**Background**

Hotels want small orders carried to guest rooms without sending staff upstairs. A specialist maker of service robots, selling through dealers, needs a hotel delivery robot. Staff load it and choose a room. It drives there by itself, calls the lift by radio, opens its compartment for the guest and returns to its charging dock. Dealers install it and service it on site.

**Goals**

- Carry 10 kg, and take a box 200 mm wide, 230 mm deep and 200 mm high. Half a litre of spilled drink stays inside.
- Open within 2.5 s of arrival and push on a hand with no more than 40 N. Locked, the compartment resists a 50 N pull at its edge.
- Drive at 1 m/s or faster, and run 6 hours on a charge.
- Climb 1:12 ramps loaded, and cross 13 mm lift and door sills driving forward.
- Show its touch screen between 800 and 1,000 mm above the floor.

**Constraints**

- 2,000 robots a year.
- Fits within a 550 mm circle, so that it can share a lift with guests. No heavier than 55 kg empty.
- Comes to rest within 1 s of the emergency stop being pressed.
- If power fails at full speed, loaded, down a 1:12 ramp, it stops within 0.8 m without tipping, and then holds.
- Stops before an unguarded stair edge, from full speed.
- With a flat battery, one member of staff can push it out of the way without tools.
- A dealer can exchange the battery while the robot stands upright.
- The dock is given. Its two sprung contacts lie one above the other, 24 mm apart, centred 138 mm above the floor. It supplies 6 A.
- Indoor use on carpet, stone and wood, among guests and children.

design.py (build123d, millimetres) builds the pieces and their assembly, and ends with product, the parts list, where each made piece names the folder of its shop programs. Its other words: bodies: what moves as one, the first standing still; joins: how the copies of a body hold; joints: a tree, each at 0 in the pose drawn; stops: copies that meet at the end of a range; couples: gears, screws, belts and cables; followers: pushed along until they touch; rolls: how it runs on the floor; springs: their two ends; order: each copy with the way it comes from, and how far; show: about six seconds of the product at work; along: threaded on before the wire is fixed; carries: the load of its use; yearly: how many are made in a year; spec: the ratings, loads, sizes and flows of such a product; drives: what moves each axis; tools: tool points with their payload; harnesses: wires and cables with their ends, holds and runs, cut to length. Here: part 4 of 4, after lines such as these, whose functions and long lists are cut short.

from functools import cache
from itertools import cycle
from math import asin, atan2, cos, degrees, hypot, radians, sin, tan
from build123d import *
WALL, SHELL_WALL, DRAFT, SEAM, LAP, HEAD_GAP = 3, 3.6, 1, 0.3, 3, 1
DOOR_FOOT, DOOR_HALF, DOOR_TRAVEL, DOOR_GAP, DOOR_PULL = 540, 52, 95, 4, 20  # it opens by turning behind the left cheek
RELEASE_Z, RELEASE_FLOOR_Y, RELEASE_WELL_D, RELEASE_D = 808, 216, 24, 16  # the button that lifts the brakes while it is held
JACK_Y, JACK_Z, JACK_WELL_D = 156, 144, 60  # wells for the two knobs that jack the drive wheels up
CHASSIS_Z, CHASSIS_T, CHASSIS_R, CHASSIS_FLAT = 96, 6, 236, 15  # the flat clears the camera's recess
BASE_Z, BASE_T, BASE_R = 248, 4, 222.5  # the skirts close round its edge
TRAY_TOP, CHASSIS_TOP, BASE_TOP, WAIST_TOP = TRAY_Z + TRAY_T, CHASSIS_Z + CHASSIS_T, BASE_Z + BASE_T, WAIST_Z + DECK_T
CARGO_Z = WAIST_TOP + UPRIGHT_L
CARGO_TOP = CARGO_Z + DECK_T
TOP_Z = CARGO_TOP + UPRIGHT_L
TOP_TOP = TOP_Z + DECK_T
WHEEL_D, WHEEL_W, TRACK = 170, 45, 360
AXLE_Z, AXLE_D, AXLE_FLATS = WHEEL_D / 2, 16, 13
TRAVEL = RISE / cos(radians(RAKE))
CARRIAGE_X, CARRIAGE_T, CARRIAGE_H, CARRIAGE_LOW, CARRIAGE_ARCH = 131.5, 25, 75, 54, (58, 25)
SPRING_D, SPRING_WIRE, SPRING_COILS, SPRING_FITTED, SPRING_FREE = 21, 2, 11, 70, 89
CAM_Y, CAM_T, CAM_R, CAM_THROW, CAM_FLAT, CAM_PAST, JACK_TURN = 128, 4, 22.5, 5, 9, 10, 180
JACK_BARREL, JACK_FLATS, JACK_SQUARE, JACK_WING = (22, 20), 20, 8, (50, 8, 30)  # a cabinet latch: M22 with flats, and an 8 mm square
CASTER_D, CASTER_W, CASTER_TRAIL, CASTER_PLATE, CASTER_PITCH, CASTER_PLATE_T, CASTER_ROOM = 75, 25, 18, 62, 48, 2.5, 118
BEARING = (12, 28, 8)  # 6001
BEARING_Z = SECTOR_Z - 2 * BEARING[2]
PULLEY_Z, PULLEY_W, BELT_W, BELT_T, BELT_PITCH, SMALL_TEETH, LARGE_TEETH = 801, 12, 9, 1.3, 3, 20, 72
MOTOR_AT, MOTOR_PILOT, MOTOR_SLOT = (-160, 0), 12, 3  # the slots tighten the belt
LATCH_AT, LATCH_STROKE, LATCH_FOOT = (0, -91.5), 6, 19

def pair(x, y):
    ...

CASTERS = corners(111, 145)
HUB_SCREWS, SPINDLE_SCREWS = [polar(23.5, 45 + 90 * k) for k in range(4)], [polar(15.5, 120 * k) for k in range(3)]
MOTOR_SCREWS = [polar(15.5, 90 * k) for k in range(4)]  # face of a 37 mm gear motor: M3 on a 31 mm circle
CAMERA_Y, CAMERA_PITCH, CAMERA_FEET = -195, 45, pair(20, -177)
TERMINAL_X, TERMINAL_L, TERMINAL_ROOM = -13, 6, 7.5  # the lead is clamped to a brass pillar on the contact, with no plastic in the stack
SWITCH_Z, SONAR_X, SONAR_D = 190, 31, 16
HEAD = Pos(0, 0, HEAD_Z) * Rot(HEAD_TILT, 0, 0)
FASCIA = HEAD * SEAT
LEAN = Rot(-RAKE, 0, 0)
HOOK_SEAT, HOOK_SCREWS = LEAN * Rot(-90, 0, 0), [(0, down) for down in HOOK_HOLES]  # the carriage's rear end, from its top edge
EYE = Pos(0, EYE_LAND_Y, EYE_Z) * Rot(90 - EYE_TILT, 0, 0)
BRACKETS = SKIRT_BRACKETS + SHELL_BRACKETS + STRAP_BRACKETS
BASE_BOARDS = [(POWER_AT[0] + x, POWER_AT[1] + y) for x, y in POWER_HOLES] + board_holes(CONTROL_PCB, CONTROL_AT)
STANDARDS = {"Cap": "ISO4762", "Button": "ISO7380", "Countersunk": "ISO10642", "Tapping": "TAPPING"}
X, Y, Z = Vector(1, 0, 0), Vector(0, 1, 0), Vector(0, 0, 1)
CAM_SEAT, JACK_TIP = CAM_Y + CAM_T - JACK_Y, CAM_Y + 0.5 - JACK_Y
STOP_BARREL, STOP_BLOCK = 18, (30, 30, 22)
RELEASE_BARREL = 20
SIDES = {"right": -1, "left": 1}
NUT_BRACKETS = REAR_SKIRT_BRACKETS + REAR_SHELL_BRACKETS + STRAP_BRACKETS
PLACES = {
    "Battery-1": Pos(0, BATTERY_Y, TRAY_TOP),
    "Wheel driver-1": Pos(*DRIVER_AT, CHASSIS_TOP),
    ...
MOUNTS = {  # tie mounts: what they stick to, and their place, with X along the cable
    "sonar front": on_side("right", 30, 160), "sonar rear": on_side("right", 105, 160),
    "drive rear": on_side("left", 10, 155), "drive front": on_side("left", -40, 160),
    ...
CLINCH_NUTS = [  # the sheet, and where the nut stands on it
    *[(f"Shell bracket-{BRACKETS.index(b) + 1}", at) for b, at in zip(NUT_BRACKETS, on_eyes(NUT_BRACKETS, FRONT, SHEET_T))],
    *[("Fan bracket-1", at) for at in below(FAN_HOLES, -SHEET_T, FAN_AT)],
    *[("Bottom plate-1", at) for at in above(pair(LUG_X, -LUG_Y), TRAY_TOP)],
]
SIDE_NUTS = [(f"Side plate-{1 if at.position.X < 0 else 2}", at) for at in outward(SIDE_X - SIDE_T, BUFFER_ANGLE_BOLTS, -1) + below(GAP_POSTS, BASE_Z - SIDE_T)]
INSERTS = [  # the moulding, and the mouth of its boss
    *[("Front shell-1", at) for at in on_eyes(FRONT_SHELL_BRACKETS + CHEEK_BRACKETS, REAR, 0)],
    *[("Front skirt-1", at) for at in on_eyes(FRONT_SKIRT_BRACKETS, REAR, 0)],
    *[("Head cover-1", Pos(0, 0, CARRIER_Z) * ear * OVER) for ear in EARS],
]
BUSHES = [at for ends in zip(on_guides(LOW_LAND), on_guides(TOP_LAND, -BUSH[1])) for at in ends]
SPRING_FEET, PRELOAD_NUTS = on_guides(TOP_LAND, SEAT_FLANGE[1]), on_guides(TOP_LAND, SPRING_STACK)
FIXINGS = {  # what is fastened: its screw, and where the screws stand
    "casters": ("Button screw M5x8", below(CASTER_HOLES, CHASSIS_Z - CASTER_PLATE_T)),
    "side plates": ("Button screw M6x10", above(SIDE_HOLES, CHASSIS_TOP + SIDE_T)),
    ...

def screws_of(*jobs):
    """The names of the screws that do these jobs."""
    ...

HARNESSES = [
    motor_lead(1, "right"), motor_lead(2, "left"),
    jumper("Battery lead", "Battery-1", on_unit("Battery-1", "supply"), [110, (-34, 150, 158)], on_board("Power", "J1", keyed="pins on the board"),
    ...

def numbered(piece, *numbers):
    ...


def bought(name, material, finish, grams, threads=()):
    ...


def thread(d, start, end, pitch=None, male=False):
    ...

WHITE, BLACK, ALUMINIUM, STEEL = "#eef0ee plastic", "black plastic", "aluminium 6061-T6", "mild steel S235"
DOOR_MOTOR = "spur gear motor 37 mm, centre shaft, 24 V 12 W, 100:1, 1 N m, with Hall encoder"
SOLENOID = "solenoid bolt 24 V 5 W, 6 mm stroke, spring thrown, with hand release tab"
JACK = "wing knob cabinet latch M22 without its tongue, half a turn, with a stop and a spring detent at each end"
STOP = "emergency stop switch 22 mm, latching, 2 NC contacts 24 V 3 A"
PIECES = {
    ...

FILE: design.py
    "Jack barrel": bought(JACK, "zinc", "black paint", 40, [thread(JACK_BARREL[0], (0, 0, 0), (0, 0, -JACK_BARREL[1]), 1.5, True)]),
    "Jack knob": bought(JACK, "zinc", "black paint", 70, [thread(6, (0, 0, JACK_TIP), (0, 0, JACK_TIP + 12))]),
    "Jack nut": bought("panel nut M22x1.5", STEEL, "zinc steel", 10, [thread(JACK_BARREL[0], (0, 0, 0), (0, 0, 5), 1.5)]),
    "Battery": bought("lithium-ion battery pack 25.2 V 30 Ah in a steel case, with protection board (BMS) and thermistor", STEEL, "#2a55a8 paint", 5600),
    "Wheel driver": bought("dual hub motor servo driver 24 V, 2 x 15 A, CAN, with logic supply, two quick stop and two safe torque off inputs",
                           ALUMINIUM, "black paint", 430),
    "Computer": bought("navigation computer 12 V 20 W", ALUMINIUM, "dark grey paint", 850),
    "Lidar": bought("2D lidar 5 V 2 W, 25 m", "PC", BLACK, 190),
    "Radio": bought("Wi-Fi and 4G radio 5 V 3 W with aerials", "ABS", BLACK, 130),
    "Lift radio": bought("LoRa lift radio 5 V 1 W with aerial", "ABS", BLACK, 100),
    "Fan": bought("fan 60 x 15, 12 V 1 W", "PBT-GF30", BLACK, 35),
    "Depth camera": bought("depth camera 90 x 25 x 25, USB 5 V 3 W", ALUMINIUM, "aluminium", 75,
                           [thread(3, (x, 0, 0), (x, -5, 0)) for x, _ in pair(CAMERA_PITCH / 2, 0)]),
    "Drop sensor": bought("infrared drop sensor 5 V 0.1 W, push-pull digital output, high while it sees the floor", "ABS", BLACK, 8),
    "Edge sensor": bought("time-of-flight range sensor 5 V 0.5 W, 100 readings a second, LVTTL serial port", "ABS", BLACK, 8),
    "Front sonar": bought("ultrasonic sensor M30, 5 V 0.1 W", "ABS", BLACK, 30, [thread(30, (0, 0, 0), (0, 0, -24), 1.5, True)]),
    "Front sonar nut": bought("panel nut M30x1.5", "PA6", BLACK, 3, [thread(30, (0, 0, 0), (0, 0, 5), 1.5)]),
    "Rear sonar": bought("ultrasonic sensor M16, 5 V 0.1 W, push-pull pulse width output", "ABS", BLACK, 10,
                         [thread(SONAR_D, (0, 0, 0), (0, 0, -20), 1, True)]),
    "Rear sonar nut": bought("panel nut M16x1", "PA6", BLACK, 1, [thread(SONAR_D, (0, 0, 0), (0, 0, 4), 1)]),
    "Floor light": bought("LED strip, side-bending, blue, 5 V 3 W, self-adhesive", "PVC", "#4040ff plastic", 40),
    "Band LED strip": bought("LED strip, side-bending, RGB, 5 V 3 W, self-adhesive", "PVC", "#60d8ff plastic", 25),
    "Main switch": bought("snap-in rocker switch 21 x 15, 30 V 10 A", "PA6", BLACK, 4),
    "Cable clamp": bought("nylon P-clip for 6.4 mm cable, M3", "PA6", BLACK, 1),
    "Terminal pillar": bought("brass hexagon spacer M3 x 6", "brass C360", "nickel", 1, [thread(3, (0, 0, 0), (0, 0, TERMINAL_L))]),
    "Tie mount": bought("self-adhesive cable tie mount 19 x 19", "PA6", WHITE, 1),
    "Knob label": bought("self-adhesive label 84 x 13, printed: No brakes while a knob is turned. Never leave on a ramp. Turn both back to set the brakes.",
                         "PVC", "#f2c81e plastic", 0.5),
    "Liner seal": bought("bonded seal 4.5 x 7 x 1, steel with a rubber lip", STEEL, "zinc steel", 0.2),
    "Stop button": bought(STOP, "PA6", "#c81e1e plastic", 30, [thread(22, (0, 0, 0), (0, 0, -STOP_BARREL), 1, True)]),
    "Stop contacts": bought(STOP, "PA6", BLACK, 25),
    "Stop button nut": bought("panel nut M22x1", "PA6", BLACK, 2, [thread(22, (0, 0, 0), (0, 0, 5), 1)]),
    "Release button": bought("push switch 16 mm, momentary, 1 NO contact 24 V 3 A", "PA6", BLACK, 8,
                             [thread(RELEASE_D, (0, 0, 0), (0, 0, -RELEASE_BARREL), 1, True)]),
    "Release button nut": bought("thin panel nut M16x1", "PA6", BLACK, 1, [thread(RELEASE_D, (0, 0, 0), (0, 0, 3), 1)]),
    "Door motor": bought(DOOR_MOTOR, STEEL, "steel", 330, [thread(3, (x, y, 0), (x, y, -6)) for x, y in MOTOR_SCREWS]),
    "Door motor shaft": bought(DOOR_MOTOR, STEEL, "steel", 10),
    "Motor pulley": bought("timing pulley HTD 3M, 20 teeth, bore 6", ALUMINIUM, "aluminium", 10, [thread(3, (-7.5, 0, -3.5), (-3, 0, -3.5))]),
    "Door pulley": bought("timing pulley HTD 3M, 72 teeth, bore 36", ALUMINIUM, "aluminium", 85,
                          [thread(4, (x, y, PULLEY_W), (x, y, 0)) for x, y in HUB_SCREWS]),
    "Belt": bought("timing belt HTD 462-3M-9", "rubber CR", "black rubber", 11),
    "Latch solenoid": bought(SOLENOID, STEEL, "zinc steel", 90),
    "Latch bolt": bought(SOLENOID, STEEL, "steel", 13),
    "End switch": bought("inductive proximity switch 17 x 17, 5 mm, 24 V NPN", "PBT-GF30", "#e0a020 plastic", 20),
    "Touch panel": bought("10.1 inch Android touch screen 12 V 8 W", "glass", "#9dbbd8 plastic", 560),
    "Top camera": bought("USB camera module 5 V 1 W", "FR4", BLACK, 12),
    "Speaker": bought("box speaker 30 x 120, 4 ohm 3 W", "ABS", BLACK, 45),
    "Bearing inner ring": {"bought": "BEARING 6001"},  # balls, cage and shields are drawn as part of the outer ring
    "Bearing outer ring": {"bought": "BEARING 6001"},
    "Bearing washer": bought("wide washer ISO 7093, 5.3 x 15 x 1.2", STEEL, "zinc steel", 1.4),
    "Thin nut M10": {"bought": "ISO4035 M10"},
    "Wave washer M3": {"bought": "DIN137 M3"},
    "Nut M3": {"bought": "ISO4032 M3"},
    "Clinch nut M4": {"bought": "CLINCH M4"},
    "Clinch nut M6": {"bought": "CLINCH M6"},
    "Insert M4": {"bought": "INSERT M4x8"},
    "Standoff M3x10": {"bought": "STANDOFF M3x10"},
    "Standoff M3x14": {"bought": "STANDOFF M3x14"},
    "Set screw M3x5": {"bought": "ISO4026 M3x5"},
    **{f"Flange screw M{d}x{length}": bought(f"flanged button head socket screw ISO 7380-2, M{d} x {length}", "bolt steel 23MnB4", "zinc steel", grams,
                                            [thread(d, (0, 0, 0), (0, 0, -length), male=True)]) for d, length, grams in ((4, 10, 1.6), (6, 10, 4), (6, 45, 11))},
    **{name: {"bought": f"{STANDARDS[name.split()[0]]} {name.split()[2]}"} for name, _ in FIXINGS.values() if name.split()[0] in STANDARDS},
}

BODIES = {
    "frame": ["Chassis plate-1"],
    "door": ["Door-1", "Door sector-1", "Door hub-1", "Door pulley-1", "Bolt cap-1", *numbered("Bearing outer ring", 1, 2), *screws_of("hub", "bolt cap", "door")],
    "door motor": ["Door motor shaft-1", "Motor pulley-1", "Set screw M3x5-1"],
    "latch": ["Latch bolt-1"],
}
JOINTS = [
    {"name": "door", "type": "hinge", "on": "frame", "moves": "door", "at": (0, 0, BEARING_Z + BEARING[2]), "axis": Z,
     "range": (0, DOOR_TRAVEL), "after": {"latch": LATCH_STROKE}},
    {"name": "door motor", "type": "hinge", "on": "frame", "moves": "door motor", "at": (*MOTOR_AT, TOP_Z), "axis": Z},
    {"name": "latch", "type": "slide", "on": "frame", "moves": "latch", "at": (*LATCH_AT, TOP_TOP + 20), "axis": -Z,
     "range": (0, LATCH_STROKE)},  # the solenoid's own spring holds it at 0, and is not drawn
]
STOPS = [{"joint": "door", "at": at, "between": ["Door sector-1", f"Stop sleeve-{k}"]} for k, at in ((1, 0), (2, DOOR_TRAVEL))]
DRIVES = [
    {"joint": "door", "by": ["Door motor-1", "Door motor shaft-1"], "rated": 3.4, "peak": 5.8, "speed": 60},  # the bridge limits the motor to 0.85 A
    {"joint": "latch", "by": ["Latch solenoid-1", "Latch bolt-1"], "rated": 5, "peak": 8, "speed": 100},
]
SPRINGS, FOLLOWERS, ROLLING, SLIDE_UP = [], [], [], Plane(LEAN).z_dir
# The driver ramps up at 0.8 m/s2 and down at 1.5 m/s2, and brakes with 5 N m a wheel at the most, as the spring brakes do: that keeps
# every castor on the floor, on a slope too. It holds the wheels to 1.0 m/s forward, of the 1.2 m/s they could do, and reverses at 0.25 m/s.
for k, (side, s) in enumerate(SIDES.items(), 1):
    slide, wheel, jack, posts = f"{side} suspension", f"{side} wheel", f"{side} jack", (2 * k - 1, 2 * k)
    BODIES[slide] = [f"Wheel carriage-{k}", f"Axle cap-{k}", f"Hub motor stator-{k}", f"Jack hook-{k}", *numbered("Spring seat", *posts),
                     *numbered("Ball bushing", *range(4 * k - 3, 4 * k + 1)), *[screws_of(job)[n - 1] for job in ("axle caps", "jack hooks") for n in posts]]
    BODIES[wheel] = [f"Hub motor rotor-{k}", f"Tyre-{k}"]
    BODIES[jack] = [f"Jack knob-{k}", f"Jack cam-{k}", screws_of("jack cams")[k - 1]]
    JOINTS += [{"name": slide, "type": "slide", "on": "frame", "moves": slide, "at": (s * CARRIAGE_X, 0, AXLE_Z), "axis": SLIDE_UP,
                "range": (-TRAVEL, TRAVEL)},  # it drops below 0 only where the floor falls away
               {"name": wheel, "type": "hinge", "on": slide, "moves": wheel, "at": (s * TRACK / 2, 0, AXLE_Z), "axis": X},
               {"name": jack, "type": "hinge", "on": "frame", "moves": jack, "at": (s * CARRIAGE_X, JACK_Y, JACK_Z), "axis": Y,
                "range": (0, JACK_TURN), "holds_by": [f"Jack barrel-{k}", f"Jack knob-{k}"]}]
    STOPS += [{"joint": slide, "at": TRAVEL, "between": [f"Wheel carriage-{k}", f"Buffer-{k}"]},
              {"joint": slide, "at": -TRAVEL, "between": [f"Axle cap-{k}", f"Buffer-{k + 2}"]}]
    FOLLOWERS += [{"joint": slide, "between": [f"Jack hook-{k}", f"Jack cam-{k}"], "pushed": True}]
    SPRINGS += [{"copy": f"Suspension spring-{n}", "from": [slide, SPRING_FEET[n - 1].position],
                 "to": ["frame", SPRING_FEET[n - 1].position + SLIDE_UP * SPRING_FITTED]} for n in posts]
    DRIVES += [{"joint": wheel, "by": [f"Hub motor stator-{k}", f"Hub motor rotor-{k}"], "rated": 6, "peak": 12, "speed": 675, "brake": True}]
    ROLLING += [[wheel, f"Tyre-{k}"]]
for k, (x, y) in enumerate(CASTERS, 1):
    swivel, wheel = f"caster swivel {k}", f"caster wheel {k}"
    BODIES[swivel], BODIES[wheel] = [f"Caster fork-{k}"], [f"Caster wheel-{k}"]
    JOINTS += [{"name": swivel, "type": "hinge", "on": "frame", "moves": swivel, "at": (x, y, CHASSIS_Z - 11), "axis": Z},
               {"name": wheel, "type": "hinge", "on": swivel, "moves": wheel, "at": (x, y + CASTER_TRAIL, CASTER_D / 2), "axis": X}]
    ROLLING += [[wheel, f"Caster wheel-{k}"]]

STANDOFF_HOSTS = ["Top deck-1"] * 4 + ["Screen plate-1"] * 4
MOUNT_HOSTS = [host for host, _ in MOUNTS.values()]
BASE_STANDOFFS = numbered("Standoff M3x14", *range(1, len(BASE_BOARDS) + 1))
JOINS = [
    *[[f"Ball bushing-{k + 1}", f"Wheel carriage-{k // 4 + 1}", "glue"] for k in range(len(BUSHES))],  # retaining compound
    *[[f"Clinch nut M4-{k}", host, "press"] for k, (host, _) in enumerate(CLINCH_NUTS, 1)],  # the sheet flows into a knurl and groove
    *[[f"Clinch nut M6-{k}", host, "press"] for k, (host, _) in enumerate(SIDE_NUTS, 1)],
    *[[f"Insert M4-{k}", host, "press"] for k, (host, _) in enumerate(INSERTS, 1)],  # set hot; the knurl is left off
    *[[standoff, "Chassis plate-1", "press"] for standoff in BASE_STANDOFFS],
    *[[f"Standoff M3x10-{k}", host, "press"] for k, host in enumerate(STANDOFF_HOSTS, 1)],
    *[[f"Tie mount-{k}", host, "glue"] for k, host in enumerate(MOUNT_HOSTS, 1)],
    ["Main switch-1", "Rear panel-1", "snap"],
    *[[f"Stop sleeve-{k}", f"Head post-{k}", "glue"] for k in (1, 2)],
    *[[f"{piece}-1", f"{host}-1", "glue"] for piece, host in (
        ("Floor light", "Chassis plate"), ("Band LED strip", "Head cover"), ("Light band", "Head cover"), ("Well window", "Fascia"),
        ("Screen gasket", "Fascia"), ("Microphone seal", "Fascia"), ("Sensor ring", "Front shell"), ("Camera window", "Front skirt"), ("Battery pad", "Battery strap"),
        ("Knob label", "Rear panel"))],
]


def put(names, way=None, travel=60):
    return {"put": [names] if isinstance(names, str) else names, **({} if way is None else {"from": way, "travel": travel})}


def fasten(job, which=slice(None)):
    """The steps that drive a job's screws, one for each direction."""
    steps = {}
    for name, place in list(zip(screws_of(job), FIXINGS[job][1]))[which]:
        steps.setdefault(tuple(round(v, 6) + 0 for v in Plane(place).z_dir), []).append(name)
    return [put(names, way, float(FIXINGS[job][0].split("x")[-1]) + 5) for way, names in steps.items()]


def standoffs(host, way):
    return put([f"Standoff M3x10-{k}" for k, on in enumerate(STANDOFF_HOSTS, 1) if on == host], way)


def pressed_in(host):
    """The steps that set a piece's clinch nuts or inserts."""
    return [put(f"{piece}-{k}", Plane(at).z_dir, 10) for piece, places in (("Clinch nut M4", CLINCH_NUTS), ("Clinch nut M6", SIDE_NUTS), ("Insert M4", INSERTS))
            for k, (on, at) in enumerate(places, 1) if on == host]


def tie_mounts(host, way=Z):
    return put([f"Tie mount-{k}" for k, on in enumerate(MOUNT_HOSTS, 1) if on == host], way, 20)


def group(name, steps, way, travel):
    return [{"group": name, "steps": steps}, put(f"@{name}", way, travel)]


def fit_brackets(level, job):
    steps = []
    for k, bracket in enumerate(BRACKETS, 1):
        if bracket[2] == level and bracket in NUT_BRACKETS:
            steps += group(f"bracket {k}", [put(f"Shell bracket-{k}"), *pressed_in(f"Shell bracket-{k}")], Z * bracket[3], 60)
        elif bracket[2] == level:
            steps += [put(f"Shell bracket-{k}", Z * bracket[3])]
    return steps + fasten(job)


def fit_side(k, side):
    plate = f"Side plate-{k}"
    return group(f"{side} side", [put(plate), *pressed_in(plate), tie_mounts(plate, X * -SIDES[side])], Z, 60)


def fit_wheel(k, side):
    out, one, two, posts = X * SIDES[side], slice(k - 1, k), slice(2 * k - 2, 2 * k), (2 * k - 1, 2 * k)
    upper = [n + 4 for n in posts]
    return [
        *group(f"{side} wheel unit", [
            put(f"Wheel carriage-{k}"), put(numbered("Ball bushing", 4 * k - 3, 4 * k - 1), -SLIDE_UP), put(numbered("Ball bushing", 4 * k - 2, 4 * k), SLIDE_UP),
            put(f"Jack hook-{k}", Plane(HOOK_SEAT).z_dir), *fasten("jack hooks", two),
            put([f"Hub motor stator-{k}", f"Hub motor rotor-{k}", f"Tyre-{k}"], out), put(f"Axle cap-{k}", -Z), *fasten("axle caps", two),
            put(numbered("Guide post", *posts), SLIDE_UP, 160)], SLIDE_UP, 260), *fasten("guide posts", two),
        *[put(numbered(piece, *numbers), SLIDE_UP, 150) for piece, numbers in (
            ("Spring seat", posts), ("Suspension spring", posts), ("Spring seat", upper), ("Thin nut M10", posts), ("Thin nut M10", upper))],
        *group(f"{side} buffer angle", [put(f"Buffer angle-{k}"), put(f"Buffer-{k}", -Z), *fasten("bump buffers", one)], SLIDE_UP, 140),
        *fasten("buffer angles", two),
        *group(f"{side} jack", [
            put(f"Jack bracket-{k}"), put([f"Jack barrel-{k}", f"Jack knob-{k}"], Y), put(f"Jack nut-{k}", -Y),
            put(f"Jack cam-{k}", -Y), *fasten("jack cams", one)], Y, 60), *fasten("jack brackets", two),
    ]


def fit_contact(k):
    return group(f"contact {k}", [put(f"Charging contact-{k}"), *fasten("terminals", slice(k - 1, k)), put(f"Terminal pillar-{k}", -Y, 20)], Y, 30)


def fit_edge_sensor(k):
    sensor = f"Edge sensor-{k}"
    return group(f"edge sensor {k}", [put(f"Sensor bracket-{k}"), put(sensor, Plane(PLACES[sensor]).z_dir, 30), *fasten("edge sensors", slice(2 * k - 2, 2 * k))], Z, 60)


HEAD_UP, FASCIA_UP = Plane(HEAD).z_dir, Plane(FASCIA).z_dir
ORDER = [
    # Chassis
    put("Chassis plate-1"), put(BASE_STANDOFFS, -Z), put("Floor light-1", -Z), tie_mounts("Chassis plate-1"),
    *fit_brackets(CHASSIS_Z, "strap brackets"), *fit_brackets(CHASSIS_TOP, "chassis brackets"),
    *[put([f"Caster plate-{k}", f"Caster fork-{k}", f"Caster wheel-{k}"], -Z) for k in range(1, 5)], *fasten("casters"),
    *group("bottom plate", [
        put("Bottom plate-1"), *pressed_in("Bottom plate-1"), put(numbered("Buffer", 3, 4), Z), *fasten("rebound buffers"),
        put(numbered("Post foot", 1, 2, 3, 4), Z), *fasten("post feet"),
        put(numbered("Tray spacer", *range(1, 7)), Z), *fasten("tray spacers")], -Z, 110), *fasten("bottom plate"),
    *fit_side(1, "right"), *fit_side(2, "left"), *fasten("side plates"),
    *fit_wheel(1, "right"), *fit_wheel(2, "left"),
    put("Wheel driver-1", Z, 170), *fasten("driver"), put(["Power board-1", "Control board-1"], Z, 170), *fasten("base boards"),
    put("Cable clamp-1", -X, 20), put("Cable clamp-2", X, 20), *fasten("cable clamps"),
    put(numbered("Drop sensor", *range(1, 7)), Z), *fasten("drop sensors"),
    *group("depth camera", [put("Camera bracket-1"), put("Depth camera-1", -Y), *fasten("depth camera")], Z, 60), *fasten("camera bracket"),
    *group("rear panel", [
        put("Contact holder-1"), *fit_contact(1), *fit_contact(2), *fasten("contacts"), put(numbered("Nut M3", 1, 2, 3, 4), -Y),
        put(numbered("Wave washer M3", 1, 2), -Y), put(numbered("Nut M3", 5, 6), -Y),
        put("Rear panel-1", -Y), *fasten("contact holder"), tie_mounts("Rear panel-1", -Y),
        put("Knob label-1", Y, 20)], Y, 60), *fasten("rear panel"),
    put(["Main switch-1", *numbered("Rear sonar", 1, 2)], Y), put(numbered("Rear sonar nut", 1, 2), -Y, 30),
    *group("base deck", [put("Base deck-1"), tie_mounts("Base deck-1", -Z), *fit_brackets(BASE_Z, "base brackets")], SLIDE_UP, 60),
    put([*numbered("Gap post", 1, 2, 3, 4), "Cable duct-1"], Z),
    # Body frame
    *group("waist deck", [
        put("Waist deck-1"), tie_mounts("Waist deck-1"), *fit_brackets(WAIST_TOP, "waist brackets"),
        put(["Computer-1", "Lidar-1", "Radio-1", "Lift radio-1"], Z), *fasten("computer"), *fasten("lidar and radios"),
        *fit_edge_sensor(1), *fit_edge_sensor(2), *fasten("sensor brackets"),
        *group("fan", [put("Fan bracket-1"), *pressed_in("Fan bracket-1"), put("Fan-1", -Y), *fasten("fan")], Z, 60), *fasten("fan bracket"),
        put(numbered("Upright", *range(1, 6)), Z, 140), *fasten("lower uprights")], Z, 60), *fasten("gap posts"),
    *group("cargo deck", [
        put("Cargo deck-1"), *fit_brackets(CARGO_Z, "cargo brackets"), put(["Door rail-1", "Door shoe-1"], Z), *fasten("rail"),
        put(numbered("Upright", *range(6, 11)), Z), *fasten("upper uprights")], Z, 60), *fasten("cargo deck"),
    put("Liner-1", Z, 260), put(numbered("Liner seal", 1, 2, 3, 4), Z), *fasten("liner"),
    # Door and its drive
    *group("top deck", [
        put("Top deck-1"), standoffs("Top deck-1", -Z), tie_mounts("Top deck-1"), *fit_brackets(TOP_TOP, "top brackets"),
        put(numbered("Head post", 1, 2, 3), Z), *fasten("head posts"), put(numbered("Stop sleeve", 1, 2), Z),
        put("Door spindle-1", Z), *fasten("spindle"), put("Liner roof-1", -Z), *fasten("roof"),
        put(["Door motor-1", "Door motor shaft-1"], -Z), *fasten("door motor"), put("Motor pulley-1", Z), put("Set screw M3x5-1", -X, 30),
        put(["Latch solenoid-1", "Latch bolt-1"], Z), put(numbered("End switch", 1, 2), Z), *fasten("latch and switches"),
        put("Door board-1", Z), *fasten("door board")], Z, 110), *fasten("top deck"),
    {"put": ["Belt-1"], "in_place": "threaded"},  # a closed belt, laid slack over the motor's pulley and tightened after the hub is on
    *group("door hub", [
        put("Door hub-1"), *[put([f"Bearing outer ring-{k}", f"Bearing inner ring-{k}"], Z) for k in (1, 2)],
        put("Door pulley-1", -Z), put("Door sector-1", Z), *fasten("hub"), put("Bolt cap-1", Z), *fasten("bolt cap")], Z, 60),
    put("Bearing washer-1", Z), *fasten("bearings"),
    {"put": ["Door-1"], "path": [(0, 0, 8), (0, -140, 0)]}, *fasten("door"),
    *group("carrier", [put("Head carrier-1"), put(numbered("Cheek bracket", 1, 2), -Z), *fasten("cheek brackets")], Z, 60), *fasten("carrier"),
    # Head
    *group("head", [
        put("Head cover-1"), *pressed_in("Head cover-1"), put("Band LED strip-1", HEAD_UP), put("Light band-1", HEAD_UP),
        put(numbered("Speaker", 1, 2), -HEAD_UP), *fasten("speakers"),
        *group("fascia", [
            put("Fascia-1"), put("Well window-1", FASCIA_UP), put(["Screen gasket-1", "Microphone seal-1"], -FASCIA_UP),
            put("Touch panel-1", -FASCIA_UP), tie_mounts("Touch panel-1", -FASCIA_UP),
            *group("screen plate", [put("Screen plate-1"), standoffs("Screen plate-1", FASCIA_UP)], -FASCIA_UP, 60),
            *fasten("screen plate"), put(["Head board-1", "Microphone board-1"], -FASCIA_UP), *fasten("head board"), *fasten("microphones")], FASCIA_UP, 80),
        *fasten("fascia"), put("Top camera-1", -FASCIA_UP), *fasten("top camera")], HEAD_UP, 80), *fasten("head"),
    # Covers
    *group("front shell", [
        put("Front shell-1"), *pressed_in("Front shell-1"), put("Front sonar-1", -Y), put("Front sonar nut-1", Y),
        put("Sensor ring-1", Plane(EYE).z_dir)], -Plane(HEAD).y_dir, 260),
    *fasten("front shell"),
    *group("front skirt", [put("Front skirt-1"), *pressed_in("Front skirt-1"), put("Camera window-1", -Y)], -Y, 260), *fasten("front skirt"),
    *group("rear shell", [
        put("Rear shell-1"), put(["Stop button-1", "Release button-1"], Y), put(["Stop button nut-1", "Release button nut-1"], -Y),
        put("Stop contacts-1", -Y)], Y, 260), *fasten("rear shell"),
    # The battery goes in last, so that nothing is live before; it is changed behind the rear skirt while the robot stands
    put("Battery-1", Y, 440), *group("strap", [put("Battery strap-1"), put("Battery pad-1", -Y)], Y, 60), *fasten("strap"),
    put("Rear skirt-1", Y, 260), *fasten("rear skirt"), *fasten("skirt lugs"),
]

product = {
    "name": "Hotel delivery robot",
    "yearly": 2000,
    "pieces": PIECES,
    "bodies": BODIES,
    "joins": JOINS,
    "joints": JOINTS,
    "stops": STOPS,
    "springs": SPRINGS,
    "followers": FOLLOWERS,
    "couples": [{"follows": "door motor", "drive": "door", "between": ["Motor pulley-1", "Door pulley-1"], "belt": "Belt-1"}],
    "drives": DRIVES,
    "rolls": {"along": -Y, "wheels": ROLLING},
    "tools": [{"on": "Liner-1", "at": (0, -20, CARGO_TOP + WALL), "payload_kg": 10}],
    "carries": [{"on": ["Liner-1"], "newtons": 100}],
    "harnesses": HARNESSES,
    "order": ORDER,
    "show": [
        {"light": True, "seconds": 0.3},
        {"move": {"roll": 450}, "seconds": 1.6},
        {"move": {"latch": LATCH_STROKE}, "seconds": 0.2},
        {"move": {"door": DOOR_TRAVEL}, "seconds": 1.7},
        {"move": {"door": 0}, "seconds": 1.7},
        {"move": {"latch": 0}, "seconds": 0.2},
    ],
    "spec": {
        "size": [488, 488, 935],
        "grams": 48000,
        "volts": 25.2, "watts": 110, "run_hours": 6,
    },
}
